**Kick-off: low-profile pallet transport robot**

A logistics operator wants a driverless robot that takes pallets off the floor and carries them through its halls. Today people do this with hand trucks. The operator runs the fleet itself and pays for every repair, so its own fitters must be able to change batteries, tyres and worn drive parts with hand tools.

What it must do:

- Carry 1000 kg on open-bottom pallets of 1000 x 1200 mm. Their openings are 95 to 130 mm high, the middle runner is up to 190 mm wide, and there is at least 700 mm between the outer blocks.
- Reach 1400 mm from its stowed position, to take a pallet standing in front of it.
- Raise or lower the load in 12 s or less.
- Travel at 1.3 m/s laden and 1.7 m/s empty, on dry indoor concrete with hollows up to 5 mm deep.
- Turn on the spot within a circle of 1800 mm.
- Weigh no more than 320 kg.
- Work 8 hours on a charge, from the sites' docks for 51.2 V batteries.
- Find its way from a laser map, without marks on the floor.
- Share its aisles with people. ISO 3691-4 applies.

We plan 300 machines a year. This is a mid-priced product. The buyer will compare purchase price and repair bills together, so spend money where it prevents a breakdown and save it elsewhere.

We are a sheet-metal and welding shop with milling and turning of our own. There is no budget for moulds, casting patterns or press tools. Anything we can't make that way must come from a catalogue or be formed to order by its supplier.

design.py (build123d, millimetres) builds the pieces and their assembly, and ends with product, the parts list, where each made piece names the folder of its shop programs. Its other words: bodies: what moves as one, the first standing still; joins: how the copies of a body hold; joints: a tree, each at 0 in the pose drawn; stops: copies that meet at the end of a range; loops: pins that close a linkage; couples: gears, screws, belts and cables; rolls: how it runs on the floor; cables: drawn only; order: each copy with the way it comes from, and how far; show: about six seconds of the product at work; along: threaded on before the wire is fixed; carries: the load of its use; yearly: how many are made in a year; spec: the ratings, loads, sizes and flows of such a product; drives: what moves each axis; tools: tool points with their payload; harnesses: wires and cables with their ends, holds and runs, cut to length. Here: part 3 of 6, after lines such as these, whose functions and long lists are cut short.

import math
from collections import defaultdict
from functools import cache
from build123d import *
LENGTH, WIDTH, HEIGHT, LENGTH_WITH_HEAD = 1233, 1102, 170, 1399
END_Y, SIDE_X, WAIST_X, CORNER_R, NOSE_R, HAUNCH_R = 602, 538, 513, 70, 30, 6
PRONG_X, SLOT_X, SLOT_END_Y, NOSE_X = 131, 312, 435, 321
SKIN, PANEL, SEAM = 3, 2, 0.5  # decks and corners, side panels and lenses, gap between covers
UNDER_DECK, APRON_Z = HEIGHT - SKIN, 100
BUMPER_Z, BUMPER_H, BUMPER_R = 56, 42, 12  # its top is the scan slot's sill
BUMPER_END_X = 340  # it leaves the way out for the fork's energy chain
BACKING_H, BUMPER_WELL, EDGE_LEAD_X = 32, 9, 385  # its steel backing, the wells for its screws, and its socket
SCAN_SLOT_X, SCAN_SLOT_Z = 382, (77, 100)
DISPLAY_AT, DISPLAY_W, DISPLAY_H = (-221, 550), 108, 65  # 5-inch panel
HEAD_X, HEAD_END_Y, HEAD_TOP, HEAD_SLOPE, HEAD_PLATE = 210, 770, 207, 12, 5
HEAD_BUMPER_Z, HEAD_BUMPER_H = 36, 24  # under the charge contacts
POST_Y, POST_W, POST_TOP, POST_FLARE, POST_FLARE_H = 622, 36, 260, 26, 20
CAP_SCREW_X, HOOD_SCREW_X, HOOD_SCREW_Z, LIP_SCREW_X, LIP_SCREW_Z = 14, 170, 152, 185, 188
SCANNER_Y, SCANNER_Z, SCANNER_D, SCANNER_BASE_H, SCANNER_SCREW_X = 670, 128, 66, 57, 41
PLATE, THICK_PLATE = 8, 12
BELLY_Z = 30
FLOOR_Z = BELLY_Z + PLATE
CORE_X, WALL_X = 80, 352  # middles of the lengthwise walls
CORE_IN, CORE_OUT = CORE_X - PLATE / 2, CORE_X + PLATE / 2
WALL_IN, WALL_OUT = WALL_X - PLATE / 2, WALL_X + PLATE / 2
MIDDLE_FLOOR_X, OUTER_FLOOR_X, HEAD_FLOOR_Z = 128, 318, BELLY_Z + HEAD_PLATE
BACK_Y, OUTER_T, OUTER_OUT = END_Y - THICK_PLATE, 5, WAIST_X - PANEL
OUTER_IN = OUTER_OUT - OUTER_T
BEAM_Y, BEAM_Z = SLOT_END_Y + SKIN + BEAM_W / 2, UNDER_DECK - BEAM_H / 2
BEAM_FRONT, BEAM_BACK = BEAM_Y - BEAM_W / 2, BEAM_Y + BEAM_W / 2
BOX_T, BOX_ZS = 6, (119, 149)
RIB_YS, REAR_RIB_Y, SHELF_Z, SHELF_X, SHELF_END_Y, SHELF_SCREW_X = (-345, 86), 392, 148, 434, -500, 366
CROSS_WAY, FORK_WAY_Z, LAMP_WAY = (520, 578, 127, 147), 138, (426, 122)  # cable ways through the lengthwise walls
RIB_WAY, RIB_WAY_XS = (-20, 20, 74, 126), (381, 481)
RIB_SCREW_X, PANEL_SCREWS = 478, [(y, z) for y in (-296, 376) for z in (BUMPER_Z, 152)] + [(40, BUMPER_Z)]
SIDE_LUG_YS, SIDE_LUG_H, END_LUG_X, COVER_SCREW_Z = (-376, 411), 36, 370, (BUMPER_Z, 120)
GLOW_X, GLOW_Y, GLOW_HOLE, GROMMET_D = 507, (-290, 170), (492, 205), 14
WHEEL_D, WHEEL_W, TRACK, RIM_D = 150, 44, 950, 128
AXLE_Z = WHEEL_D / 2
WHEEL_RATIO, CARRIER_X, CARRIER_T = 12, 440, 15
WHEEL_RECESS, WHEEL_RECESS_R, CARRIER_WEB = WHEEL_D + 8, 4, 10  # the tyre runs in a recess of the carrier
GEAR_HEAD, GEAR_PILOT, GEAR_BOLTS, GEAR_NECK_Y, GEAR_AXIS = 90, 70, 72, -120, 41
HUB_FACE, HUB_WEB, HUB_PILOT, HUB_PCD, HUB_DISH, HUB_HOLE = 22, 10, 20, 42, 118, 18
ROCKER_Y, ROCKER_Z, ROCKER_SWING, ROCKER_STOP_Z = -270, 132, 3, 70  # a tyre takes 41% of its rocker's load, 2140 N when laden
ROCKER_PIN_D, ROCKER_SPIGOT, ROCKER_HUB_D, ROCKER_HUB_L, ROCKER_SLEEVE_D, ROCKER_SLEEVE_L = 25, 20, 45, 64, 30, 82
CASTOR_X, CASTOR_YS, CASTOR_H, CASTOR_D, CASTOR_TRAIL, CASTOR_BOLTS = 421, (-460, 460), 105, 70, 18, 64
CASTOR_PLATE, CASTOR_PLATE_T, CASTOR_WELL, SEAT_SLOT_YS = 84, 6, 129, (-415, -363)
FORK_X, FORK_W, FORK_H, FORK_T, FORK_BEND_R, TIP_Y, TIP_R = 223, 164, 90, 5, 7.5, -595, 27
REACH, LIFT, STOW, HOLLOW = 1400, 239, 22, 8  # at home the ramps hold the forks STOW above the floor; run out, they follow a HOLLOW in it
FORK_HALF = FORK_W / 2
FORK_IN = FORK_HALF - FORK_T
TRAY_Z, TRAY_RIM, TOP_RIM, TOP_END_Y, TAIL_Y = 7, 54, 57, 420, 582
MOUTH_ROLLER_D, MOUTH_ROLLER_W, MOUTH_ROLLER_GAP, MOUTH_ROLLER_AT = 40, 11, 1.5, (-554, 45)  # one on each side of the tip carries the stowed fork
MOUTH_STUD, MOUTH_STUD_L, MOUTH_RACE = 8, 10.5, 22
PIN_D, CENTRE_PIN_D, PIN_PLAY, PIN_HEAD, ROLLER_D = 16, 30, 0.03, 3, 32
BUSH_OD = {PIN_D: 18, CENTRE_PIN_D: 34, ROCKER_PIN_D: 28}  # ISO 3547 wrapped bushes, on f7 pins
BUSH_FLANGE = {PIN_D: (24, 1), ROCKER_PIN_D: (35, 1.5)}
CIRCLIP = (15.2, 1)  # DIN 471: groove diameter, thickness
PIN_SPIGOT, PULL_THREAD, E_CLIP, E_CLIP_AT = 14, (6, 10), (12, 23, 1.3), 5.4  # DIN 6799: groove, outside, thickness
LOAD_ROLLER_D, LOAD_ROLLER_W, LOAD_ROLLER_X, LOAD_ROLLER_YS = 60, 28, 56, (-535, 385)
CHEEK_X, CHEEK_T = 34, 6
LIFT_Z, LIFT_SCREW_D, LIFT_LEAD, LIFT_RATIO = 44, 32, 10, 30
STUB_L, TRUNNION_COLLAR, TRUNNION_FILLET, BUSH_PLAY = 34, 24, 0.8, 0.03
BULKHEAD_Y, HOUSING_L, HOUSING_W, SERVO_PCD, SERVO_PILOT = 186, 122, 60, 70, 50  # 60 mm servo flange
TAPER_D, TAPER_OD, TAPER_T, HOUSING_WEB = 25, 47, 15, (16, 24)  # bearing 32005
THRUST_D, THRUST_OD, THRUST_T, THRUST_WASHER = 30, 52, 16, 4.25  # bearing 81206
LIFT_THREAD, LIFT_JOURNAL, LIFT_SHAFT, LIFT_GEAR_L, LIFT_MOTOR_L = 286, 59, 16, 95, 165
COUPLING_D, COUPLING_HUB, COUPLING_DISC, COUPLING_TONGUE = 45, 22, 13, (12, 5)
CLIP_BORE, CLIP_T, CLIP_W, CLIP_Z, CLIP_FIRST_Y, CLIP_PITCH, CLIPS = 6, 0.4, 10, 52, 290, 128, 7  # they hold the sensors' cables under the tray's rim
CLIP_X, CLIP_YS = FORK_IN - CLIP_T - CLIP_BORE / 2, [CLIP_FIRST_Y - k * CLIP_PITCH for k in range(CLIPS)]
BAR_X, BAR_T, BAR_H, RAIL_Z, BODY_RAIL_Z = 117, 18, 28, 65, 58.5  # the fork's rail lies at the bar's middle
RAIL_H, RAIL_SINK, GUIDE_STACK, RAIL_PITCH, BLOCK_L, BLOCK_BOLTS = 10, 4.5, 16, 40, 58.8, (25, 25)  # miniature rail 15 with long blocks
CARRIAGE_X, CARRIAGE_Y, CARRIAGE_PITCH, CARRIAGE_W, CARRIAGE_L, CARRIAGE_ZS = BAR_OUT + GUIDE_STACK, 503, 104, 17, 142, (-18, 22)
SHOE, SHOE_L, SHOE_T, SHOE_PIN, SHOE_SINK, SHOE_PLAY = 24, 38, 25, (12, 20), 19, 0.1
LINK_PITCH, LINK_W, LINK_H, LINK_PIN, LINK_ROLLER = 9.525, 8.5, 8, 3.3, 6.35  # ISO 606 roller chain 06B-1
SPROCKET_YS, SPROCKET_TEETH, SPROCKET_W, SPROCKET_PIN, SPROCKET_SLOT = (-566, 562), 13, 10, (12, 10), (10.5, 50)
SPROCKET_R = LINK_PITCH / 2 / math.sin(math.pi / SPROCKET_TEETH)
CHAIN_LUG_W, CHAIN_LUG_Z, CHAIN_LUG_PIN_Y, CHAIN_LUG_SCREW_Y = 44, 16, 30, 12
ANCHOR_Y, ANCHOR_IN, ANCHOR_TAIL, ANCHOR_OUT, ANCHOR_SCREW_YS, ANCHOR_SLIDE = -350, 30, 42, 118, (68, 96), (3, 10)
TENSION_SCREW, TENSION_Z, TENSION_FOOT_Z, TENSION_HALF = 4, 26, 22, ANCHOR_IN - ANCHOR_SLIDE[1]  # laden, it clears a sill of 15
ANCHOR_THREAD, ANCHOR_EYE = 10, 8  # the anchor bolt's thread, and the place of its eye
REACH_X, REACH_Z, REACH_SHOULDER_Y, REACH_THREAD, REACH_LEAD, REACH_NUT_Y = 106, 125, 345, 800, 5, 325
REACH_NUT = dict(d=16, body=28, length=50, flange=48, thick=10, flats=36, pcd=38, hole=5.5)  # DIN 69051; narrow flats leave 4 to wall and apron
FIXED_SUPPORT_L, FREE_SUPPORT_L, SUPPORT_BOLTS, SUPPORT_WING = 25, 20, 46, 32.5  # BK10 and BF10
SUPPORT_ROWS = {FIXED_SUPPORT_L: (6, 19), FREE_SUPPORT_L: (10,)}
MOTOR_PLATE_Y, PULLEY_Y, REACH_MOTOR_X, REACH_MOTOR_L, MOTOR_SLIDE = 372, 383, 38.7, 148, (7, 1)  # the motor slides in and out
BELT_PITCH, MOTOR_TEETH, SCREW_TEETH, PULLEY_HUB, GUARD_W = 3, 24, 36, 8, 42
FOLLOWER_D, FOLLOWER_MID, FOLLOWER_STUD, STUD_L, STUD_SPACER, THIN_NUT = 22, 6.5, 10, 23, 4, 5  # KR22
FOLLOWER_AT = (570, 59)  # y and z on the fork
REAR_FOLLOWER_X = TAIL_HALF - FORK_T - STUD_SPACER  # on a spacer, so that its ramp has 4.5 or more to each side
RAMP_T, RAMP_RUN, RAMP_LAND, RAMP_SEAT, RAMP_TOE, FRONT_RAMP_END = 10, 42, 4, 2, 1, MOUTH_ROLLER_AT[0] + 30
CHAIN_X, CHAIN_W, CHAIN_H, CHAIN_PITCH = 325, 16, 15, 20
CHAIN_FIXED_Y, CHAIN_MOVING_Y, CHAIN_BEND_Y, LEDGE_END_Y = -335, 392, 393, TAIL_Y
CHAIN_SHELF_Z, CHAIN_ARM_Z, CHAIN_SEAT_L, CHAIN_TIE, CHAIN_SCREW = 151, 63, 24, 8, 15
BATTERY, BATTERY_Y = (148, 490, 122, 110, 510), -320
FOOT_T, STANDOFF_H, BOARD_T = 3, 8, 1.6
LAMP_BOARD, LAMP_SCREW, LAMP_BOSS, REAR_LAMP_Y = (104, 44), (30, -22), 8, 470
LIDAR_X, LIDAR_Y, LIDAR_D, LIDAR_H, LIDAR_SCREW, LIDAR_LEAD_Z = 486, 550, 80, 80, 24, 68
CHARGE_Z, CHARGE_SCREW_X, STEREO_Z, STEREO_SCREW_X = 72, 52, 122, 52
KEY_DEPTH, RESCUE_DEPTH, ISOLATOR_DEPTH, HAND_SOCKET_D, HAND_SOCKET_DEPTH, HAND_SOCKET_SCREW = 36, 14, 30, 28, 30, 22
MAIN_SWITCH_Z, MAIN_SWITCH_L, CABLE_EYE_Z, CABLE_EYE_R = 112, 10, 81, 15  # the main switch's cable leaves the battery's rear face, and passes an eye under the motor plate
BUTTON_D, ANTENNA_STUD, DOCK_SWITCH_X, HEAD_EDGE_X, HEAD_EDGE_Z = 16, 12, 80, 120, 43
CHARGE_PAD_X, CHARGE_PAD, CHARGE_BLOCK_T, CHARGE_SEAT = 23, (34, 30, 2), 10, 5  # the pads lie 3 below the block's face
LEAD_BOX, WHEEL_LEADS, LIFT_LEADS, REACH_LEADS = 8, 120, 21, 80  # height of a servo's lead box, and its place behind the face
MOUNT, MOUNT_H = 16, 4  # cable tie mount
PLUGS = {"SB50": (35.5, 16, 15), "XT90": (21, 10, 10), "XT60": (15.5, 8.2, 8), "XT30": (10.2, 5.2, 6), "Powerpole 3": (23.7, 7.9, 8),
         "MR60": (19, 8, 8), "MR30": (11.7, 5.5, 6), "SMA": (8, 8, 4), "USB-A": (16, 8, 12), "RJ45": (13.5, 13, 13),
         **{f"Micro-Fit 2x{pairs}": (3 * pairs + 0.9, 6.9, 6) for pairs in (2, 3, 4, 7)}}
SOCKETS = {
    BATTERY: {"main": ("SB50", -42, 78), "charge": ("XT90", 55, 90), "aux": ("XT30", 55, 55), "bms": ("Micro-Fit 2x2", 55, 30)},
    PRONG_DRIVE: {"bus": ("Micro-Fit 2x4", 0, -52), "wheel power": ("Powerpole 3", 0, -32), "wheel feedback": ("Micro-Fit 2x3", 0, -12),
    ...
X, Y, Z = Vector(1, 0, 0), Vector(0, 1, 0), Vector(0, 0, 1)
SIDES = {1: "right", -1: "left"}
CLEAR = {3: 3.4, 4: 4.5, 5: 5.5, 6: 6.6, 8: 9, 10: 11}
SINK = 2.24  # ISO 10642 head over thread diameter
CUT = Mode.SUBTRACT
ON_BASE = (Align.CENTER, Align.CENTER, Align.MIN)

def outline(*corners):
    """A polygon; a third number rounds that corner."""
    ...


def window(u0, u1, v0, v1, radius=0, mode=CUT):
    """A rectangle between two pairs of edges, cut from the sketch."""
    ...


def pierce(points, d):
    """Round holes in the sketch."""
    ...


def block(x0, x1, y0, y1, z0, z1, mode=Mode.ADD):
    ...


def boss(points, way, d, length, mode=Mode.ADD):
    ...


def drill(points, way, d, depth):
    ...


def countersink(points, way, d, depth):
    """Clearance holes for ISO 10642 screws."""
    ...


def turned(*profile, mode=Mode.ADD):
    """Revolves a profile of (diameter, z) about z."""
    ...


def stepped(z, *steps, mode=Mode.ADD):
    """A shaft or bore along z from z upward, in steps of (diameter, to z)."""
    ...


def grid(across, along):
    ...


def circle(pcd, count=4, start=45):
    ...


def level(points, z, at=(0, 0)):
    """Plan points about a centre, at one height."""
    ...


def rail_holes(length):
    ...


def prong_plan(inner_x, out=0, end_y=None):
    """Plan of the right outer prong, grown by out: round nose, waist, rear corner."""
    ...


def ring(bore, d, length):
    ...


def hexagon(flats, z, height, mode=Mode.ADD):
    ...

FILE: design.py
@cache
def make_cap_screw(d, length):
    head, key = {3: (5.5, 2.5), 4: (7, 3), 5: (8.5, 4), 6: (10, 5), 8: (13, 6)}[d]
    with BuildPart() as p:
        stepped(-length, (d, 0), (head, d))
        hexagon(key, d, -d / 2, CUT)
    return p.part


@cache
def make_button_screw(d, length):
    with BuildPart() as p:
        turned((0, -length), (d, -length), (d, 0), (1.9 * d, 0), (1.9 * d, 0.08 * d), (1.55 * d, 0.33 * d), (0.8 * d, 0.55 * d), (0, 0.55 * d))
        hexagon(0.6 * d, 0.55 * d, -0.35 * d, CUT)
    return p.part


@cache
def make_sunk_screw(d, length):
    with BuildPart() as p:
        turned((0, -length), (d, -length), (d, (1 - SINK) * d / 2), (SINK * d, 0), (0, 0))
        hexagon(0.6 * d, 0, -0.4 * d, CUT)
    return p.part


@cache
def make_weld_stud():
    with BuildPart() as p:
        stepped(0, (6, LAMP_BOSS))
        stepped(0, (3, LAMP_BOSS - 2), mode=CUT)
    return p.part


@cache
def make_set_screw():
    with BuildPart() as p:
        stepped(-5, (4, 0))
        hexagon(2, 0, -2, CUT)
    return p.part


@cache
def make_shoulder_screw():
    d, length = SHOE_PIN
    with BuildPart() as p:
        stepped(-16, (10, 0), (d - 0.04, length), (18, length + 8))
        hexagon(6, length + 8, -4, CUT)
    return p.part


@cache
def make_anchor_bolt():
    """z = 0 is its shoulder; the chain's connecting link goes through its eye."""
    with BuildPart() as p:
        stepped(-ANCHOR_THREAD, (5, 0))
        block(-LINK_W / 2, LINK_W / 2, -LINK_H / 2, LINK_H / 2, 0, ANCHOR_EYE + LINK_H / 2)
        drill([(-LINK_W / 2, 0, ANCHOR_EYE)], X, LINK_PIN, LINK_W)
    return p.part


@cache
def make_sprocket():
    seat = LINK_ROLLER / 2 + 0.05
    gap = outline((-2 * seat, 0, seat), (seat, -math.sqrt(3) * seat), (seat, math.sqrt(3) * seat))
    with BuildPart() as p:
        with BuildSketch():
            Circle(SPROCKET_R + LINK_ROLLER / 4)
            with PolarLocations(SPROCKET_R, SPROCKET_TEETH):
                add(gap, mode=CUT)
        extrude(amount=5.3 / 2, both=True)
        Cylinder(12, SPROCKET_W)
        Cylinder(SPROCKET_PIN[0] / 2 + 0.015, SPROCKET_W, mode=CUT)
    return p.part


@cache
def make_nut(d, flats, height):
    with BuildPart() as p:
        hexagon(flats, 0, height)
        stepped(0, (d, height), mode=CUT)
    return p.part


@cache
def make_lock_nut(d, outer, length):
    with BuildPart() as p:
        add(ring(d, outer, length))
        with PolarLocations(outer / 2, 4):
            Box(outer / 10, outer / 8, length, align=ON_BASE, mode=CUT)
    return p.part


@cache
def make_standoff():
    with BuildPart() as p:
        hexagon(5.5, 0, STANDOFF_H)
        stepped(-5, (3, 0))
        stepped(STANDOFF_H - 6, (3, STANDOFF_H), mode=CUT)
    return p.part


@cache
def make_circlip():
    groove, thick = CIRCLIP
    with BuildPart() as p:
        with BuildSketch():
            with Locations((0, 0.4)):
                Circle(groove / 2 + 1.9)
            window(-4, 4, -groove / 2 - 3.6, -groove / 2 + 1, 1.2, Mode.ADD)
            Circle(groove / 2 - 0.04, mode=CUT)  # it grips the groove's floor
            window(-0.6, 0.6, -groove, 0)
        extrude(amount=thick)
    return p.part


@cache
def make_e_clip():
    """Open toward +x."""
    groove, outside, thick = E_CLIP
    with BuildPart() as p:
        add(ring(groove, outside, thick))
        block(0, outside, -5.1, 5.1, 0, thick, CUT)
    return p.part


def make_bush(d, length):
    return ring(d + BUSH_PLAY, BUSH_OD[d], length)


@cache
def make_flanged_bush(d, length):
    """The flange lies under z = 0."""
    flange, thick = BUSH_FLANGE[d]
    with BuildPart() as p:
        stepped(-thick, (flange, 0), (BUSH_OD[d], length - thick))
        stepped(-thick, (d + BUSH_PLAY, length), mode=CUT)
    return p.part


@cache
def make_servo(frame, length, pilot, pcd, shaft, box_z):
    """Case of a servo motor with brake and encoder: face on z = 0, lead box toward +x."""
    with BuildPart() as p:
        with BuildSketch():
            RectangleRounded(frame, frame, 3)
        extrude(amount=25 - length)
        stepped(-length, (frame - 4, 25 - length))  # encoder cap
        if pilot:
            stepped(0, (pilot, 3))
            drill(level(circle(pcd), 0), -Z, CLEAR[5], 8)
        fluted = length - 8 if pilot else length  # the corners are fluted for the screwdriver
        drill(level(circle(pcd), -length), Z, 11, fluted)
        with Locations(*level(circle(pcd + 12), -length)):
            Box(13, 13, fluted, align=ON_BASE, mode=CUT)
        block(frame / 2, frame / 2 + LEAD_BOX, -12, 12, -box_z - 20, -box_z + 20)
        stepped(12 - length, (shaft + 0.05, 30 - length), (frame * 0.7 + 1, 38 - length), (shaft + 0.05, 55 - length),
                (frame / 2 + 1, -18), (shaft + 0.05, 3), mode=CUT)
    return p.part


@cache
def make_rotor(frame, length, shaft, shaft_l):
    """Encoder stub, brake disc, magnet drum and shaft."""
    with BuildPart() as p:
        stepped(13 - length, (shaft, 31 - length), (frame * 0.7, 37 - length), (shaft, 55.1 - length), (frame / 2, -18.1), (shaft, shaft_l))
    return p.part


@cache
def make_wheel_reducer():
    """Right-angle reducer: output along z, mounting face on z = 0, input toward -y."""
    with BuildPart() as p:
        with BuildSketch():
            RectangleRounded(GEAR_HEAD, GEAR_HEAD, 6)
        extrude(amount=-2 * GEAR_AXIS + 1)
        stepped(0, (GEAR_PILOT, CARRIER_WEB))
        boss([(0, GEAR_NECK_Y, -GEAR_AXIS)], Y, 78, -GEAR_NECK_Y - GEAR_HEAD / 2)
        stepped(-60, (70, -10), (56.05, CARRIER_WEB), mode=CUT)
        drill([(0, GEAR_NECK_Y, -GEAR_AXIS)], Y, 19.05, -GEAR_NECK_Y)
        drill(level(grid(GEAR_BOLTS, GEAR_BOLTS), 0), -Z, 6, 14)
    return p.part


@cache
def make_wheel_flange():
    with BuildPart() as p:
        stepped(-59.9, (69, -10.1), (56, HUB_FACE), (HUB_PILOT - 0.04, HUB_FACE + 6))
        drill(level(circle(HUB_PCD, 6, 0), HUB_FACE), -Z, 6, 14)
    return p.part


@cache
def make_tyre():
    with BuildPart() as p:
        Cylinder(WHEEL_D / 2, WHEEL_W)
        fillet(p.edges().filter_by(GeomType.CIRCLE), 4)
        Cylinder(RIM_D / 2 + 0.03, WHEEL_W, mode=CUT)
    return p.part


@cache
def make_castor_plate():
    with BuildPart() as p:
        with BuildSketch(Plane.XY.offset(CASTOR_H)):
            RectangleRounded(CASTOR_PLATE, CASTOR_PLATE, 10)
            pierce(grid(CASTOR_BOLTS, CASTOR_BOLTS), CLEAR[8])
        extrude(amount=-CASTOR_PLATE_T)
        stepped(78, (56, 84), (40, 90), (70, CASTOR_H - CASTOR_PLATE_T))  # the swivel's race
    return p.part


@cache
def make_castor_fork():
    with BuildPart() as p:
        stepped(74, (74, 89.9))
        with BuildSketch(Plane.YZ):
            add(outline((-30, 74), (CASTOR_TRAIL - 12, 20, 10), (CASTOR_TRAIL + 15, 20, 10), (CASTOR_TRAIL + 15, 74)))
            pierce([(CASTOR_TRAIL, CASTOR_D / 2)], 15.05)
        extrude(amount=10.9, both=True)
        stepped(77.9, (56.1, 84.1), (40.1, 90), mode=CUT)
    return p.part


@cache
def make_castor_wheels():
    with BuildPart() as p:
        stepped(-33, (CASTOR_D, -11), (15, 11), (CASTOR_D, 33))
        fillet(p.edges().filter_by(GeomType.CIRCLE).group_by(SortBy.RADIUS)[-1], 3)
        for s in SIDES:
            turned((22, s * 33), (26, s * 30), (46, s * 30), (50, s * 33), mode=CUT)
    return p.part

@cache
def make_rail(length):
    """Runs along y; its seat is z = 0."""
    with BuildPart() as p:
        with BuildSketch(Plane.XZ):
            window(-7.5, 7.5, 0, RAIL_H, mode=Mode.ADD)
            for s in SIDES:
                window(s * 6.3, s * 8, 5.5, 8)
        extrude(amount=length / 2, both=True)
        drill([(0, y, RAIL_H) for y in rail_holes(length)], -Z, 3.5, RAIL_H)
        drill([(0, y, RAIL_H) for y in rail_holes(length)], -Z, 6, RAIL_SINK)
    return p.part


@cache
def make_guide_block():
    with BuildPart() as p:
        with BuildSketch(Plane.XZ):
            window(-16, 16, 4, GUIDE_STACK, mode=Mode.ADD)
            window(-7.53, 7.53, 0, RAIL_H + 0.03)
            for s in SIDES:
                window(s * 6.33, s * 8, 5.53, 7.97, mode=Mode.ADD)
        extrude(amount=BLOCK_L / 2, both=True)
        drill(level(grid(*BLOCK_BOLTS), GUIDE_STACK), -Z, 3, 5)
    return p.part


@cache
def make_ball_nut(d, body, length, flange, thick, flats, pcd, hole):
    """The flange seats on z = 0, the body lies above; the flats face along y."""
    with BuildPart() as p:
        stepped(-thick, (flange, 0), (body, length - thick))
        Box(flange, flats, 2 * length, mode=Mode.INTERSECT)
        stepped(-thick, (d + 0.05, length), mode=CUT)
        drill(level(circle(pcd) + circle(pcd, 2, 0), 0), -Z, hole, thick)
    return p.part


@cache
def make_lift_screw():
    """The shoulder for the bearings is z = 0; the keyed drive end lies below."""
    with BuildPart() as p:
        stepped(-LIFT_JOURNAL - 24, (LIFT_SHAFT, -LIFT_JOURNAL), (TAPER_D, 0), (LIFT_SCREW_D, LIFT_THREAD))
        block(5, 10, -2.5, 2.5, -LIFT_JOURNAL - 22, -LIFT_JOURNAL - 2)
    return p.part


@cache
def make_reach_screw():
    with BuildPart() as p:
        stepped(-60, (8, -36), (10, 0), (REACH_NUT["d"], REACH_THREAD), (8, REACH_THREAD + FREE_SUPPORT_L))
        block(-4, 4, 3.5, 4, -60, -38, CUT)  # flat for the pulley's set screw
    return p.part


@cache
def make_support(length):
    """Bearing housing of a screw support: the screw runs along z, the seat faces -x."""
    seat = CORE_OUT - REACH_X
    with BuildPart() as p:
        block(seat, seat + SUPPORT_WING, -30, 30, 0.5, length - 0.5)
        block(0, 17, -17, 17, 0.5, length - 0.5)
        stepped(0, (17, 4), (22.05, length - 4), (17, length), mode=CUT)
        drill([(seat, s * SUPPORT_BOLTS / 2, z) for s in SIDES for z in SUPPORT_ROWS[length]], X, CLEAR[6], SUPPORT_WING)
    return p.part


@cache
def make_support_race(length, bore):
    with BuildPart() as p:
        stepped(0, (15, 4.05), (22, length - 4.05), (15, length))
        stepped(0, (bore, length), mode=CUT)
    return p.part


def pulley_d(teeth):
    """Outside diameter of a 3MGT pulley."""
    return teeth * BELT_PITCH / math.pi - 0.76


@cache
def make_pulley(teeth, bore):
    d = pulley_d(teeth)
    with BuildPart() as p:
        stepped(0, (bore + 10, PULLEY_HUB), (d + 5, PULLEY_HUB + 1), (d, PULLEY_HUB + 12), (d + 5, PULLEY_HUB + 13))
        drill(level(circle(d - 0.5, teeth, 0), PULLEY_HUB + 1), Z, 1.8, 11)
        stepped(0, (bore + 0.02, PULLEY_HUB + 13), mode=CUT)
        drill([(0, 0, PULLEY_HUB / 2)], X, 4, bore + 5)
    return p.part


@cache
def make_reach_belt():
    apart, big, small = REACH_X - REACH_MOTOR_X, pulley_d(SCREW_TEETH) / 2, pulley_d(MOTOR_TEETH) / 2
    sin = (big - small) / apart
    cos = math.sqrt(1 - sin * sin)
    with BuildPart() as p:
        with BuildSketch():
            for back, mode in ((1.3, Mode.ADD), (0, CUT)):
                a, b = big + back, small + back
                with BuildLine():
                    ThreePointArc((-a * sin, -a * cos), (a, 0), (-a * sin, a * cos))
                    ThreePointArc((-apart - b * sin, b * cos), (-apart - b, 0), (-apart - b * sin, -b * cos))
                    for s in SIDES:
                        Line((-a * sin, s * a * cos), (-apart - b * sin, s * b * cos))
                make_face(mode=mode)
        extrude(amount=4.5, both=True)
    return p.part


@cache
def make_taper_cup():
    with BuildPart() as p:
        turned((38, 0), (TAPER_OD, 0), (TAPER_OD, 11.5), (44, 11.5))
    return p.part


@cache
def make_taper_cone():
    with BuildPart() as p:
        turned((TAPER_D, 0), (37.96, 0), (43.96, 11.5), (36, 13), (36, TAPER_T), (TAPER_D, TAPER_T))
    return p.part


@cache
def make_thrust_rollers():
    """The cage with its rollers, and the shaft washer."""
    with BuildPart() as p:
        stepped(THRUST_WASHER + 0.02, (THRUST_OD - 2, THRUST_T - THRUST_WASHER), (THRUST_OD, THRUST_T))
        stepped(0, (THRUST_D, THRUST_T), mode=CUT)
    return p.part


@cache
def make_coupling():
    """One keyed hub; its tongue runs along y."""
    width, height = COUPLING_TONGUE
    with BuildPart() as p:
        add(ring(LIFT_SHAFT + 0.02, COUPLING_D, COUPLING_HUB + height - 0.2))
        for s in SIDES:
            block(s * width / 2, s * COUPLING_D, -COUPLING_D, COUPLING_D, COUPLING_HUB, COUPLING_HUB + height, CUT)
        block(0, 10.3, -2.51, 2.51, 0, COUPLING_HUB, CUT)
    return p.part


@cache
def make_coupling_disc():
    """The hubs' tongues slide in its two crossed slots; 50 N m presses them with about 30 MPa."""
    width, depth = COUPLING_TONGUE
    with BuildPart() as p:
        add(ring(LIFT_SHAFT + 6, COUPLING_D, COUPLING_DISC))
        block(-width / 2 - 0.01, width / 2 + 0.01, -COUPLING_D, COUPLING_D, 0, depth, CUT)
        block(-COUPLING_D, COUPLING_D, -width / 2 - 0.01, width / 2 + 0.01, COUPLING_DISC - depth, COUPLING_DISC, CUT)
    return p.part


@cache
def make_lift_reducer():
    with BuildPart() as p:
        with BuildSketch():
            RectangleRounded(HOUSING_W, HOUSING_W, 3)
            pierce(circle(SERVO_PCD), CLEAR[5])
        extrude(amount=-8)
        stepped(-LIFT_GEAR_L, (58, 0), (SERVO_PILOT - 0.04, 3))
        stepped(-LIFT_GEAR_L, (14.05, -50), (44, -20), (17.05, 3), mode=CUT)
    return p.part


@cache
def make_lift_output():
    with BuildPart() as p:
        stepped(-49.9, (43, -20.1), (17, 4), (LIFT_SHAFT, 32))
        stepped(-50, (14.1, -35), mode=CUT)  # the sun gear's place
        block(5, 10, -2.5, 2.5, 6, 28)
    return p.part


@cache
def make_load_roller():
    with BuildPart() as p:
        Cylinder(LOAD_ROLLER_D / 2, LOAD_ROLLER_W)
        fillet(p.edges().filter_by(GeomType.CIRCLE), 2)
        stepped(-LOAD_ROLLER_W / 2, (24, -11.05), (30.05, 11.05), (24, LOAD_ROLLER_W / 2), mode=CUT)
    return p.part


@cache
def make_roller_race():
    half = LOAD_ROLLER_X - CHEEK_X - CHEEK_T / 2 - 0.5
    with BuildPart() as p:
        stepped(-half, (22, -11), (30, 11), (22, half))
        stepped(-half, (PIN_D + BUSH_PLAY, half), mode=CUT)
    return p.part


@cache
def make_mouth_roller_stud():
    """With the bearing's inner ring; its collar lies on the tray's wall at z = 0."""
    face = MOUTH_ROLLER_GAP + MOUTH_ROLLER_W
    with BuildPart() as p:
        stepped(-MOUTH_STUD_L, (MOUTH_STUD, 0), (15, MOUTH_ROLLER_GAP), (MOUTH_RACE, MOUTH_ROLLER_GAP + 2), (MOUTH_RACE - 3, face - 2), (MOUTH_RACE, face))
        hexagon(5, face, -4, CUT)
    return p.part


@cache
def make_mouth_roller():
    back, face = MOUTH_ROLLER_GAP, MOUTH_ROLLER_GAP + MOUTH_ROLLER_W
    with BuildPart() as p:
        stepped(back, (MOUTH_ROLLER_D, face))
        fillet(p.edges().filter_by(GeomType.CIRCLE), 1.5)
        seal, lip, race = MOUTH_ROLLER_D - 9, MOUTH_RACE + 0.4, MOUTH_RACE - 2.95
        stepped(back, (seal, back + 0.5), (lip, back + 2.05), (race, face - 2.05), (lip, face - 0.5), (seal, face), mode=CUT)
    return p.part


@cache
def make_follower_stud():
    with BuildPart() as p:
        stepped(-STUD_L, (FOLLOWER_STUD, 0), (16, 1.5), (12, 11.5), (16, 12.6))
        hexagon(4, 12.6, -3, CUT)
    return p.part


@cache
def make_follower_ring():
    with BuildPart() as p:
        stepped(0.6, (FOLLOWER_D, 12.6))
        stepped(0, (16.4, 1.55), (12.05, 11.45), (16.4, 13), mode=CUT)
    return p.part


@cache
def make_energy_chain():
    low, high = CHAIN_ARM_Z + STOW + CHAIN_H / 2, CHAIN_SHELF_Z + CHAIN_H / 2
    mid, radius = (low + high) / 2, (high - low) / 2
    with BuildPart() as p:
        for wall, mode in ((0, Mode.ADD), (1.5, CUT)):
            half = CHAIN_H / 2 - wall
            with BuildSketch(Plane.YZ):
                with Locations((CHAIN_BEND_Y, mid)):
                    Circle(radius + half)
                    Circle(radius - half, mode=CUT)
                window(0, CHAIN_BEND_Y, 0, 2 * HEIGHT)
                window(CHAIN_FIXED_Y, CHAIN_BEND_Y, high - half, high + half, mode=Mode.ADD)
                window(CHAIN_MOVING_Y, CHAIN_BEND_Y, low - half, low + half, mode=Mode.ADD)
            extrude(amount=CHAIN_W / 2 - wall, both=True, mode=mode)
        with Locations(*((0, y, high) for y in range(CHAIN_FIXED_Y + CHAIN_PITCH, CHAIN_BEND_Y, CHAIN_PITCH))):
            Box(CHAIN_W - 3, CHAIN_PITCH / 2, CHAIN_H, mode=CUT)
    return p.part


@cache
def make_chain_end():
    """The chain begins at y = 0; the loom is tied to a bridge between two slots."""
    with BuildPart() as p:
        block(-CHAIN_W / 2, CHAIN_W / 2, -CHAIN_SCREW - 6, 0, 0, FOOT_T)
        for s in SIDES:
            block(s * (CHAIN_W / 2 - 1.5), s * CHAIN_W / 2, -4, 0, 0, CHAIN_H)
            block(s * 3.5, s * 6, -CHAIN_TIE - 2.2, 2.2 - CHAIN_TIE, 0, FOOT_T, CUT)
        block(-6, 6, -CHAIN_TIE - 2.2, 2.2 - CHAIN_TIE, 0, 1.6, CUT)
        countersink([(0, -CHAIN_SCREW, FOOT_T)], -Z, 4, FOOT_T)
    return p.part


def bumper_screws(s, z):
    """The way that a bumper's screws face, and their seats on its backing: front, flank and rear."""
    end = END_Y + PANEL
    flank = [(SIDE_X, y) for y in SIDE_LUG_YS] + [(WAIST_X, y) for y, height in PANEL_SCREWS if height == BUMPER_Z]
    return (-Y, [(s * WALL_X, -end, z)]), (s * X, [(s * (x + PANEL), y, z) for x, y in flank]), (Y, [(s * END_LUG_X, end, z)])


def backing_plan():
    with BuildSketch() as sketch:
        add(prong_plan(BUMPER_END_X + 5, PANEL))
        add(prong_plan(SLOT_X), mode=CUT)
    return sketch.sketch


@cache
def make_bumper():
    """A full, round lip along nose, waist and rear corner."""
    with BuildPart() as p:
        with BuildSketch() as plan:
            add(prong_plan(BUMPER_END_X, WIDTH / 2 - SIDE_X, LENGTH / 2))
            fillet(plan.vertices().filter_by_position(Axis.X, WAIST_X + 12, WAIST_X + 14), 4)
            fillet(plan.vertices().group_by(Axis.X)[0], BUMPER_R + 1)
        extrude(amount=BUMPER_H / 2, both=True)
        fillet(p.edges().filter_by(Plane.XY), BUMPER_R)
        with BuildSketch():
            add(prong_plan(SLOT_X))
        extrude(amount=BUMPER_H, both=True, mode=CUT)
        with BuildSketch():
            add(backing_plan())
        extrude(amount=BACKING_H / 2, both=True, mode=CUT)
        for way, seats in bumper_screws(1, 0):
            drill(seats, way, BUMPER_WELL, BUMPER_H)
    return p.part


@cache
def make_bumper_backing():
    """The steel strip that the bumper is moulded on"""
    with BuildPart() as p:
        with BuildSketch():
            add(backing_plan())
        extrude(amount=BACKING_H / 2, both=True)
        for way, seats in bumper_screws(1, 0):
            drill(seats, -way, CLEAR[4], PANEL)
    return p.part


@cache
def make_head_bumper():
    """Runs along the back wall and round the head."""
    end = LENGTH_WITH_HEAD - LENGTH / 2
    side = HEAD_X + end - HEAD_END_Y
    half = [(BUMPER_END_X - SKIN, SLOT_END_Y, 12), (BUMPER_END_X - SKIN, LENGTH / 2, 12), (side, LENGTH / 2, 4), (side, end, 14)]
    with BuildPart() as p:
        with BuildSketch():
            add(outline(*half, *((-x, y, r) for x, y, r in half[::-1])))
        extrude(amount=HEAD_BUMPER_H / 2, both=True)
        fillet(p.edges().filter_by(Plane.XY), 9)
        block(-WIDTH, WIDTH, 0, END_Y, -HEAD_BUMPER_H, HEAD_BUMPER_H, CUT)
        block(-HEAD_X, HEAD_X, 0, HEAD_END_Y, -HEAD_BUMPER_H, HEAD_BUMPER_H, CUT)
    return p.part


def socket_mouth(unit, name):
    _, u, v = SOCKETS[unit][name]
    return Plane((u, unit[1] / 2, v), X, Y) if unit is BATTERY else Plane((u, v, unit[2]), X, Z)


@cache
def make_tie_mount():
    """The bundle runs along x, over the bridge."""
    with BuildPart() as p:
        with BuildSketch():
            RectangleRounded(MOUNT, MOUNT, 2)
        extrude(amount=1.2)
        block(-4, 4, -3, 3, 0, MOUNT_H)
        block(-2.2, 2.2, -3, 3, 1.2, MOUNT_H - 1.2, CUT)
    return p.part


@cache
def make_edge_clip():
    """Pushed over the tray's rim; the cables snap into its eye one by one."""
    tip = FORK_HALF - 0.2  # its leg presses on the wall
    with BuildPart() as p:
        with BuildSketch(Plane.XZ):
            window(FORK_IN - 1.5, FORK_HALF + CLIP_T, TRAY_RIM, TRAY_RIM + CLIP_T, mode=Mode.ADD)
            add(outline((FORK_HALF, TRAY_RIM), (tip, TRAY_RIM - 6), (tip + CLIP_T, TRAY_RIM - 6), (FORK_HALF + CLIP_T, TRAY_RIM)))
            with Locations((CLIP_X, CLIP_Z)):
                Circle(CLIP_BORE / 2 + CLIP_T)
                Circle(CLIP_BORE / 2, mode=CUT)
            window(CLIP_X - 1, CLIP_X + 1, CLIP_Z, FORK_H)
        extrude(amount=CLIP_W / 2, both=True)
    return p.part


@cache
def make_grommet(thick):
    with BuildPart() as p:
        stepped(-1.5, (GROMMET_D + 4, 0), (GROMMET_D, thick), (GROMMET_D + 4, thick + 1.5))
        stepped(-1.5, (GROMMET_D - 3, thick + 1.5), mode=CUT)
    return p.part


@cache
def make_edge_guard(way, radius, thick):
    """Lines a cable window in an upright plate."""
    with BuildPart() as p:
        with BuildSketch(Plane.XZ):
            window(*way, radius, Mode.ADD)
            offset(amount=-1, mode=CUT)
        extrude(amount=thick / 2, both=True)
    return p.part


@cache
def make_unit(unit, fins=0):
    """A boxed electrical unit with a foot at each end."""
    width, length, height, across, along = unit
    with BuildPart() as p:
        with BuildSketch():
            RectangleRounded(width, length, 4)
        extrude(amount=height)
        chamfer(p.edges().group_by(Axis.Z)[-1], 1.5)
        for k in range(fins):
            for s in SIDES:
                block(s * (width / 2 - 5), s * width / 2, -length, length, 6 + 6 * k, 9 + 6 * k, CUT)
        with BuildSketch():
            RectangleRounded(width - 4, 2 * along - length, 3)
            pierce(grid(across, along), CLEAR[6 if unit is BATTERY else 4])
        extrude(amount=FOOT_T)
        if unit is BATTERY:
            boss([(0, length / 2, MAIN_SWITCH_Z - FLOOR_Z)], Y, 16, MAIN_SWITCH_L)
        for name, (plug, _, _) in SOCKETS.get(unit, {}).items():
            with Locations(socket_mouth(unit, name)):
                wide, thick, deep = PLUGS[plug]
                Box(wide + 0.4, thick + 0.4, 2 * deep, mode=CUT)
                Box(max(wide - thick, 1.5), 1.5, deep, align=(Align.CENTER, Align.CENTER, Align.MAX))  # contacts
    return p.part


@cache
def make_sensor(width, length, height, screw_x, screw):
    """A block sensor or camera with an ear at each side."""
    with BuildPart() as p:
        with BuildSketch():
            RectangleRounded(width, length, 2)
        extrude(amount=height)
        with BuildSketch():
            SlotCenterToCenter(2 * screw_x, 2.5 * screw)
            pierce([(s * screw_x, 0) for s in SIDES], CLEAR[screw])
        extrude(amount=FOOT_T)
    return p.part


@cache
def make_corner_laser():
    low, high = (z - FLOOR_Z for z in SCAN_SLOT_Z)
    with BuildPart() as p:
        turned((0, 0), (LIDAR_D, 0), (LIDAR_D, low), (72, low), (64, high + 4), (68, high + 4), (68, LIDAR_H), (0, LIDAR_H))
        drill([(s * LIDAR_SCREW, 0, 0) for s in SIDES], Z, 4, 10)
    return p.part


@cache
def make_scanner_base():
    with BuildPart() as p:
        stepped(0, (SCANNER_D, SCANNER_BASE_H))
        with BuildSketch():
            SlotCenterToCenter(2 * SCANNER_SCREW_X, 14)
            pierce([(s * SCANNER_SCREW_X, 0) for s in SIDES], CLEAR[4])
        extrude(amount=FOOT_T)
    return p.part


@cache
def make_scanner_window():
    with BuildPart() as p:
        stepped(SCANNER_BASE_H, (SCANNER_D, POST_TOP - 2 - SCANNER_Z))
        fillet(p.edges().group_by(Axis.Z)[-1], 4)
    return p.part


@cache
def make_stop_button():
    """The collar seats on z = 0; the contact blocks lie behind the panel."""
    with BuildPart() as p:
        turned((0, -20), (22, -20), (22, 0), (29.5, 0), (29.5, 11), (20, 11), (20, 20), (40, 24), (40, 33), (30, 38), (0, 39))
    return p.part


@cache
def make_stop_contacts():
    with BuildPart() as p:
        stepped(-9, (29, -3))
        block(-18, 18, -15, 15, -47, -9)
        stepped(-20, (22, 0), mode=CUT)
    return p.part


@cache
def make_push_button():
    with BuildPart() as p:
        stepped(-28, (BUTTON_D - 2, -14), (BUTTON_D, 0), (BUTTON_D + 3, 2), (BUTTON_D - 4, 3.5))
    return p.part


@cache
def make_key_switch():
    with BuildPart() as p:
        stepped(-KEY_DEPTH, (BUTTON_D - 1, -14), (BUTTON_D, 0), (BUTTON_D + 3, 3), (BUTTON_D - 3, 6))
        block(-1, 1, -4, 4, -6, 6, CUT)
    return p.part


@cache
def make_rescue_socket():
    """With its screw cap on."""
    with BuildPart() as p:
        stepped(-RESCUE_DEPTH, (ANTENNA_STUD, 0), (15, 12))
        hexagon(17, 0, 3)
    return p.part


@cache
def make_isolator_knob():
    """Pulled out for on; pushed in, a padlock's hasp holds it off."""
    with BuildPart() as p:
        stepped(-ISOLATOR_DEPTH, (9, -14), (ANTENNA_STUD, 0), (8, 8), (24, 12))
        fillet(p.edges().group_by(Axis.Z)[-1], 2)
        hexagon(17, 0, 2)
    return p.part


@cache
def make_hand_socket():
    """With its cap on."""
    with BuildPart() as p:
        with BuildSketch():
            RectangleRounded(2 * HAND_SOCKET_SCREW + 12, HAND_SOCKET_D + 8, 6)
            pierce([(s * HAND_SOCKET_SCREW, 0) for s in SIDES], CLEAR[4])
        extrude(amount=FOOT_T)
        stepped(-HAND_SOCKET_DEPTH, (HAND_SOCKET_D, 0), (HAND_SOCKET_D + 4, 11))
        fillet(p.edges().group_by(Axis.Z)[-1], 2)
    return p.part


@cache
def make_aerial():
    with BuildPart() as p:
        stepped(-10, (ANTENNA_STUD, 0), (40, 12))
        fillet(p.edges().group_by(Axis.Z)[-1], 6)
    return p.part


@cache
def make_speaker():
    with BuildPart() as p:
        turned((36, 0), (45, 0), (45, 4), (26, 12), (26, 18), (0, 18), (0, 6))
    return p.part


@cache
def make_barrel_switch(nose):
    with BuildPart() as p:
        stepped(-22, (8, nose))
        hexagon(13, -4, 4)
    return p.part


@cache
def make_stereo_camera():
    """z = 0 lies on the inside of the head's end wall."""
    with BuildPart() as p:
        with BuildSketch():
            SlotOverall(2 * STEREO_SCREW_X + 16, 26)
        extrude(amount=-22)
        with BuildSketch():
            SlotOverall(82, 16)
        extrude(amount=HEAD_PLATE)
        drill([(x, 0, HEAD_PLATE) for x in (-28, 0, 28)], -Z, 10, 1)
        drill([(s * STEREO_SCREW_X, 0, 0) for s in SIDES], -Z, 4, 8)
    return p.part


@cache
def make_charge_block():
    with BuildPart() as p:
        with BuildSketch():
            RectangleRounded(2 * CHARGE_SCREW_X + 16, 44, 5)
            pierce([(s * CHARGE_SCREW_X, 0) for s in SIDES], CLEAR[4])
            pierce([(s * CHARGE_PAD_X, 0) for s in SIDES], 10)
        extrude(amount=CHARGE_BLOCK_T)
        with BuildSketch(Plane.XY.offset(CHARGE_SEAT)):
            with Locations(*((s * CHARGE_PAD_X, 0) for s in SIDES)):
                RectangleRounded(CHARGE_PAD[0] + 2, CHARGE_PAD[1] + 2, 1)
            with Locations(*((s * CHARGE_SCREW_X, 0) for s in SIDES)):
                Circle(4.5)
        extrude(amount=CHARGE_BLOCK_T, mode=CUT)
    return p.part


@cache
def make_charge_pad():
    with BuildPart() as p:
        with Locations((0, 0, CHARGE_SEAT)):
            Box(*CHARGE_PAD, align=ON_BASE)
        stepped(-12, (10, CHARGE_SEAT))
    return p.part


@cache
def make_display():
    with BuildPart() as p:
        with BuildSketch():
            RectangleRounded(DISPLAY_W + 18, DISPLAY_H + 12, 3)
        extrude(amount=-11)
        with BuildSketch():
            RectangleRounded(DISPLAY_W, DISPLAY_H, 2)
        extrude(amount=SKIN - 1)
    return p.part


@cache
def make_floor_light():
    with BuildPart() as p:
        block(-5, 5, *GLOW_Y, -4, 0)
    return p.part


# ================================================================ where each copy goes, and in what order
AT = defaultdict(list)  # piece: the places of its copies
BODIES = defaultdict(list, frame=[])
JOINS, JOINTS, LOOPS, COUPLES, STOPS, DRIVES, CABLES, ROLLING = ([] for _ in range(8))


def along(at, way, x_dir=None):
    """The place of a piece whose z axis points that way."""
    return Plane(at, x_dir or (Y if abs(way.X) > 0.5 else X), way).location


def turned_round(s):
    """A right-hand piece that is symmetric fore and aft serves on the left when turned about z."""
    return Rot(0, 0, 90 - 90 * s)


def turned_over(s):
    """A flat right-hand piece serves on the left when turned over."""
    return Rot(0, 90 - 90 * s, 0)


def copy(piece, place, body="frame"):
    AT[piece].append(place)
    BODIES[body].append(f"{piece}-{len(AT[piece])}")
    return BODIES[body][-1]


def put(steps, copies, way=Z, travel=200, then=()):
    """A step of the order. Seen from its place, a copy leaves that way, and then by any further moves."""
    way_in = {"path": [way * travel, *then]} if then else {"from": way, "travel": travel}
    steps.append({"put": copies, **way_in} if any("put" in step for step in steps) else {"put": copies})


def fit(steps, piece, place, way=Z, body="frame", travel=200, then=(), **joins):
    """Places one copy, gives it its step, and joins it to others: weld=[...], press=[...]."""
    name = copy(piece, place, body)
    put(steps, [name], way, travel, then)
    JOINS.extend([name, other, kind] for kind, others in joins.items() for other in others)
    return name


def fit_group(steps, name, group, way=Z, travel=200, then=()):
    steps.append({"group": name, "steps": group})
    put(steps, ["@" + name], way, travel, then)


def screw(steps, piece, points, way, body="frame", clear=2, then=()):
    """Screws whose heads bear at these points and face that way."""
    put(steps, [copy(piece, along(p, way), body) for p in points], way, float(piece.rpartition("x")[2]) + clear, then)


def joint(kind, on, moves, at, axis, limits=None, name=None, **more):
    JOINTS.append({"name": name or moves, "type": kind, "on": on, "moves": moves, "at": at, "axis": axis, **({"range": limits} if limits else {}), **more})


def of(piece, s):
    """The right or left copy of a piece that each side has once."""
    return f"{piece}-{1 if s > 0 else 2}"


def weld_frame():
    """MIG welded in a fixture; then its seats are milled, and it is tapped and powder coated."""
    steps = []
    middle = fit(steps, "Middle floor", Pos(0, 0, BELLY_Z))
    back = fit(steps, "Back wall", Pos(0, END_Y - THICK_PLATE / 2, 0), Y, weld=[middle])
    cores, round_beam = [], []
    for s, side in SIDES.items():
        core = fit(steps, f"{side.title()} core wall", Pos(s * CORE_X, 0, 0), weld=[middle, back])
        floor = fit(steps, "Outer floor", Pos(0, 0, BELLY_Z + PLATE / 2) * turned_over(s), -Z, weld=[back])
        wall = fit(steps, "Prong wall", Pos(s * WALL_X, 0, 0), weld=[floor, back])
        fit(steps, "Belt guard", Pos(s * (CORE_OUT + GUARD_W / 2), 0, 0), weld=[core])
        for x, plate in ((MIDDLE_FLOOR_X + (RAMP_T - RAMP_SEAT) / 2, middle), (OUTER_FLOOR_X - (RAMP_T - RAMP_SEAT) / 2, floor)):
            fit(steps, "Front ramp", Pos(s * x, MOUTH_ROLLER_AT[0], 0), weld=[plate])
        fit(steps, "Rear ramp", Pos(s * (FORK_X + REAR_FOLLOWER_X - FOLLOWER_MID), FOLLOWER_AT[0], 0), weld=[back])
        fit(steps, "Tension lug", Pos(s * BAR_X, ANCHOR_Y, 0), -Z, weld=[middle])
        box = [fit(steps, "Box plate", Pos(s * (CORE_OUT + WALL_IN) / 2, (BEAM_BACK + BACK_Y) / 2, z), weld=[core, wall, back]) for z in BOX_ZS]
        ribs = [fit(steps, piece, Pos(0, y, 0) * turned_round(s), weld=[floor, wall])
                for piece, y in zip(("Prong rib", "Prong rib", "Rear rib"), (*RIB_YS, REAR_RIB_Y))]
        outer = fit(steps, "Outer wall", Pos(s * (OUTER_IN + OUTER_T / 2), 0, 0), weld=[floor, *ribs])
        for y in SIDE_LUG_YS:
            for z in COVER_SCREW_Z:
                fit(steps, "Side lug", Pos(s * (SIDE_X - SKIN), y, z) * turned_round(s), s * X, weld=[outer])
        fit(steps, "Cover lug", Pos(s * END_LUG_X, END_Y - SKIN - PLATE / 2, 0) * Rot(0, 0, 90), weld=[floor])
        fit(steps, "Chain shelf", Pos(s * CHAIN_X, CHAIN_FIXED_Y, CHAIN_SHELF_Z - FORK_T / 2) * turned_over(s), weld=[wall])
        cores.append(core)
        round_beam += [core, wall, outer, *box]
    fit(steps, "Motor plate", Pos(0, MOTOR_PLATE_Y + PLATE / 2, REACH_Z), weld=cores)
    beam = fit(steps, "Cross beam", Pos(0, BEAM_Y, BEAM_Z), weld=round_beam)
    for s in SIDES:
        fit(steps, "Castor seat", Pos(s * CASTOR_X, CASTOR_YS[1], CASTOR_H), -Z, weld=[beam])
        fit(steps, "Prong lid", Pos(0, 0, UNDER_DECK - OUTER_T / 2) * turned_over(s), weld=[beam, *(of(piece, s) for piece in ("Prong wall", "Outer wall", "Rear rib"))])
    shelf = fit(steps, "Scanner shelf", Pos(0, 0, SCANNER_Z), Y, weld=[back])
    fit(steps, "Post", Pos(0, POST_Y, 0), weld=[shelf])
    for s in SIDES:
        fit(steps, "Cover lug", Pos(s * LIP_SCREW_X, END_Y + PLATE / 2, LIP_SCREW_Z - COVER_SCREW_Z[1]) * Rot(0, 0, 90), Y, weld=[back])
    tray = fit(steps, "Head tray", Pos(), Y, weld=[back])
    fit(steps, "Head plate", Pos(0, HEAD_END_Y, 0), Y, weld=[tray])
    return steps


def fit_grommets(steps):
    """Every cable way is lined."""
    in_back_wall = Pos(0, END_Y - THICK_PLATE / 2, 0)
    fit(steps, "Head guard", in_back_wall, -Y, travel=20, glue=["Back wall-1"])
    fit(steps, "Grommet", along((0, MOTOR_PLATE_Y, CABLE_EYE_Z), Y), -Y, travel=20, then=[200 * Z])
    for s, side in SIDES.items():
        fit(steps, "Grommet", Pos(s * GLOW_HOLE[0], GLOW_HOLE[1], BELLY_Z), -Z, travel=20)
        fit(steps, "Wall grommet", along((s * OUTER_IN, *LAMP_WAY), s * X), s * X, travel=20)
        fit(steps, "Trunk guard", in_back_wall * turned_round(s), -Y, travel=20, glue=["Back wall-1"])
        for x, wall, way in ((CORE_X, f"{side.title()} core wall-1", -s * X), (WALL_X, of("Prong wall", s), s * X)):
            fit(steps, "Cross guard", Pos(s * x, 0, 0) * Rot(0, 0, 90), way, travel=20, glue=[wall])
        for x in RIB_WAY_XS:
            fit(steps, "Rib guard", Pos(s * x, REAR_RIB_Y, 0), -Y, travel=20, then=[s * (CASTOR_X - x) * X, 200 * Z], glue=[of("Rear rib", s)])


def fit_castors(steps, s):
    """The front one stands under the rocker. Laden, a front castor carries 3 kN and a rear one 1.7 kN."""
    for end, y, body in zip(("front", "rear"), CASTOR_YS, (f"{SIDES[s]} suspension", "frame")):
        swivel, wheels = f"{SIDES[s]} {end} castor", f"{SIDES[s]} {end} castor wheel"
        at, axle = Pos(s * CASTOR_X, y, 0), (s * CASTOR_X, y + CASTOR_TRAIL, CASTOR_D / 2)
        unit = [copy("Castor plate", at, body), copy("Castor fork", at, swivel), copy("Castor wheels", along(axle, X), wheels)]
        put(steps, unit, -Z)
        for u in SIDES:
            heads = [(s * CASTOR_X + u * CASTOR_BOLTS / 2, y + v * CASTOR_BOLTS / 2, CASTOR_H - CASTOR_PLATE_T) for v in SIDES]
            screw(steps, "Cap screw M8x16", heads, -Z, body, then=[u * 10 * X, -200 * Z])
        joint("hinge", body, swivel, (s * CASTOR_X, y, CASTOR_H - 21), Z)
        joint("hinge", swivel, wheels, axle, X)
        ROLLING.append([wheels, unit[2]])

def fit_wheel_unit(steps, s):
    """Drive wheel and front castor share a rocker, so that the tyre's grip grows with the load."""
    rocker, wheel, rotor = (f"{SIDES[s]} {name}" for name in ("suspension", "wheel", "wheel rotor"))
    out, group = s * X, []

    def on_pin(x, way=out):
        return along((s * x, ROCKER_Y, ROCKER_Z), way, Z)

    face, neck = along((s * CARRIER_X, 0, AXLE_Z), out, -s * Z), (s * (CARRIER_X - GEAR_AXIS), GEAR_NECK_Y, AXLE_Z)
    carrier = fit(group, "Wheel carrier" if s > 0 else "Left wheel carrier", Pos(s * CARRIER_X, 0, 0), body=rocker)
    eye = fit(group, "Rocker hub", on_pin(CARRIER_X), out, rocker, weld=[carrier])
    fit(group, "Rocker seat", Pos(s * CASTOR_X, CASTOR_YS[0], CASTOR_H), -Y, rocker, weld=[carrier])
    for x, way in ((CARRIER_X, -out), (CARRIER_X + ROCKER_HUB_L, out)):
        fit(group, "Rocker bush", on_pin(x, -way), way, rocker, 40, press=[eye])
    unit = [copy("Wheel reducer", face, rocker), copy("Wheel flange", face, wheel),
            copy("Wheel motor", along(neck, Y, out), rocker), copy("Wheel rotor", along(neck, Y), rotor)]
    put(group, unit, -out)
    screw(group, "Cap screw M6x20", [(s * (CARRIER_X + CARRIER_WEB), u, AXLE_Z + v) for u, v in grid(GEAR_BOLTS, GEAR_BOLTS)], out, rocker)
    centre, tyred = along((s * TRACK / 2, 0, AXLE_Z), out, -s * Z), []
    hub = fit(tyred, "Wheel hub", centre, body=wheel)
    tyre = fit(tyred, "Tyre", centre, out, wheel, glue=[hub])  # a wheel maker casts it on the primed hub
    fit_group(group, wheel, tyred, out)
    screw(group, "Cap screw M6x20", [(s * (CARRIER_X + HUB_FACE + HUB_WEB), v, AXLE_Z + u) for u, v in circle(HUB_PCD, 6, 0)], out, wheel)

    fit_group(steps, f"{wheel} unit", group)
    fit(steps, "Rocker sleeve", on_pin(WALL_OUT + SEAM / 2))
    fit(steps, "Rocker pin", on_pin(WALL_OUT), out)
    screw(steps, "Cap screw M5x16", [(s * SHELF_SCREW_X, ROCKER_Y, ROCKER_Z + ROCKER_SLEEVE_D / 2)], Z)
    fit(steps, "Loom shelf", Pos(0, 0, SHELF_Z + PANEL / 2) * turned_over(s))
    screw(steps, "Button screw M4x10", [(s * SHELF_SCREW_X, y, SHELF_Z + PANEL) for y in RIB_YS], Z)

    joint("hinge", "frame", rocker, (s * (CARRIER_X + ROCKER_HUB_L / 2), ROCKER_Y, ROCKER_Z), X, [-ROCKER_SWING, ROCKER_SWING], holds_by="load")
    joint("hinge", rocker, wheel, (s * TRACK / 2, 0, AXLE_Z), X)
    joint("hinge", rocker, rotor, neck, Y)
    STOPS.extend({"joint": rocker, "at": swing, "between": [carrier, f"Prong rib-{k + 1 - s}"]} for k, swing in enumerate((ROCKER_SWING, -ROCKER_SWING), 1))
    COUPLES.append({"follows": rotor, "drive": wheel, "ratio": s * WHEEL_RATIO, "between": [unit[3], unit[1]], "unit": True})
    # 3.2 N m x 12 x 0.92; 3000 rpm gives 1.96 m/s. Every stop is a ramp of 1.2 m/s2, which takes 61 N m laden; the tyres grip to 1.4 m/s2 or more.
    # With 0.15 s of response that is 1.2 m from 1.5 m/s laden and 2 m from 2 m/s empty, in a laser field of 2.5 m.
    DRIVES.append({"joint": wheel, "by": unit[2:], "rated": 35, "peak": 88, "speed": 1500, "brake": True})
    ROLLING.append([wheel, tyre])


def anchor_face(s, end):
    """Where an anchor bolt's shoulder bears."""
    return Vector(s * BAR_X, ANCHOR_Y + end * ANCHOR_OUT, RAIL_Z - SPROCKET_R)


def fit_anchor(steps, s, end):
    """From below, one screw tensions the chain and two clamp its anchor to the floor."""
    way, group = end * Y, []
    fit(group, "Chain anchor", Pos(s * BAR_X, ANCHOR_Y, 0) * turned_round(end))
    fit(group, "Anchor bolt", along(anchor_face(s, end), way), way, travel=ANCHOR_THREAD + 2)
    fit_group(steps, f"{SIDES[s]} {'rear' if end > 0 else 'front'} anchor", group, -way, ANCHOR_SLIDE[1] - 2, [60 * s * X, 200 * Z])
    screw(steps, "Cap screw M4x30", [(s * BAR_X, ANCHOR_Y + end * ANCHOR_TAIL, TENSION_Z)], way, then=[-100 * Z])
    screw(steps, "Button screw M6x16", [(s * BAR_X, ANCHOR_Y + end * y, BELLY_Z) for y in ANCHOR_SCREW_YS], -Z)


def fit_sprocket(steps, s, end):
    """A sprocket in one end of the reach bar, and its chain from the frame's anchor to the fork's carriage."""
    bar, sprocket = f"{SIDES[s]} reach bar", f"{SIDES[s]} {'rear' if end > 0 else 'front'} sprocket"
    centre, way, head = Vector(s * BAR_X, SPROCKET_YS[end > 0], RAIL_Z), end * Y, end * s * X
    fit(steps, "Sprocket", along(centre, X), way, sprocket)
    fit(steps, "Sprocket pin", along(centre + head * BAR_T / 2, -head), head, bar, BAR_T + 2, [200 * way])
    joint("hinge", bar, sprocket, centre, X)
    # roller chain 06B-1, 8.9 kN, with a connecting link at each end; its links are drawn as one strand
    CABLES.append({"d": LINK_H, "finish": "blackened steel", "through": [
        ["frame", anchor_face(s, end) + way * (ANCHOR_EYE + LINK_H / 2), way], [bar, centre - Z * SPROCKET_R, way],
        [bar, centre + way * SPROCKET_R, Z], [bar, centre + Z * SPROCKET_R, -way],
        [f"{SIDES[s]} carriage", Vector(centre.X, CARRIAGE_Y + end * (CHAIN_LUG_PIN_Y + LINK_H / 2), RAIL_Z + SPROCKET_R), -way]]})
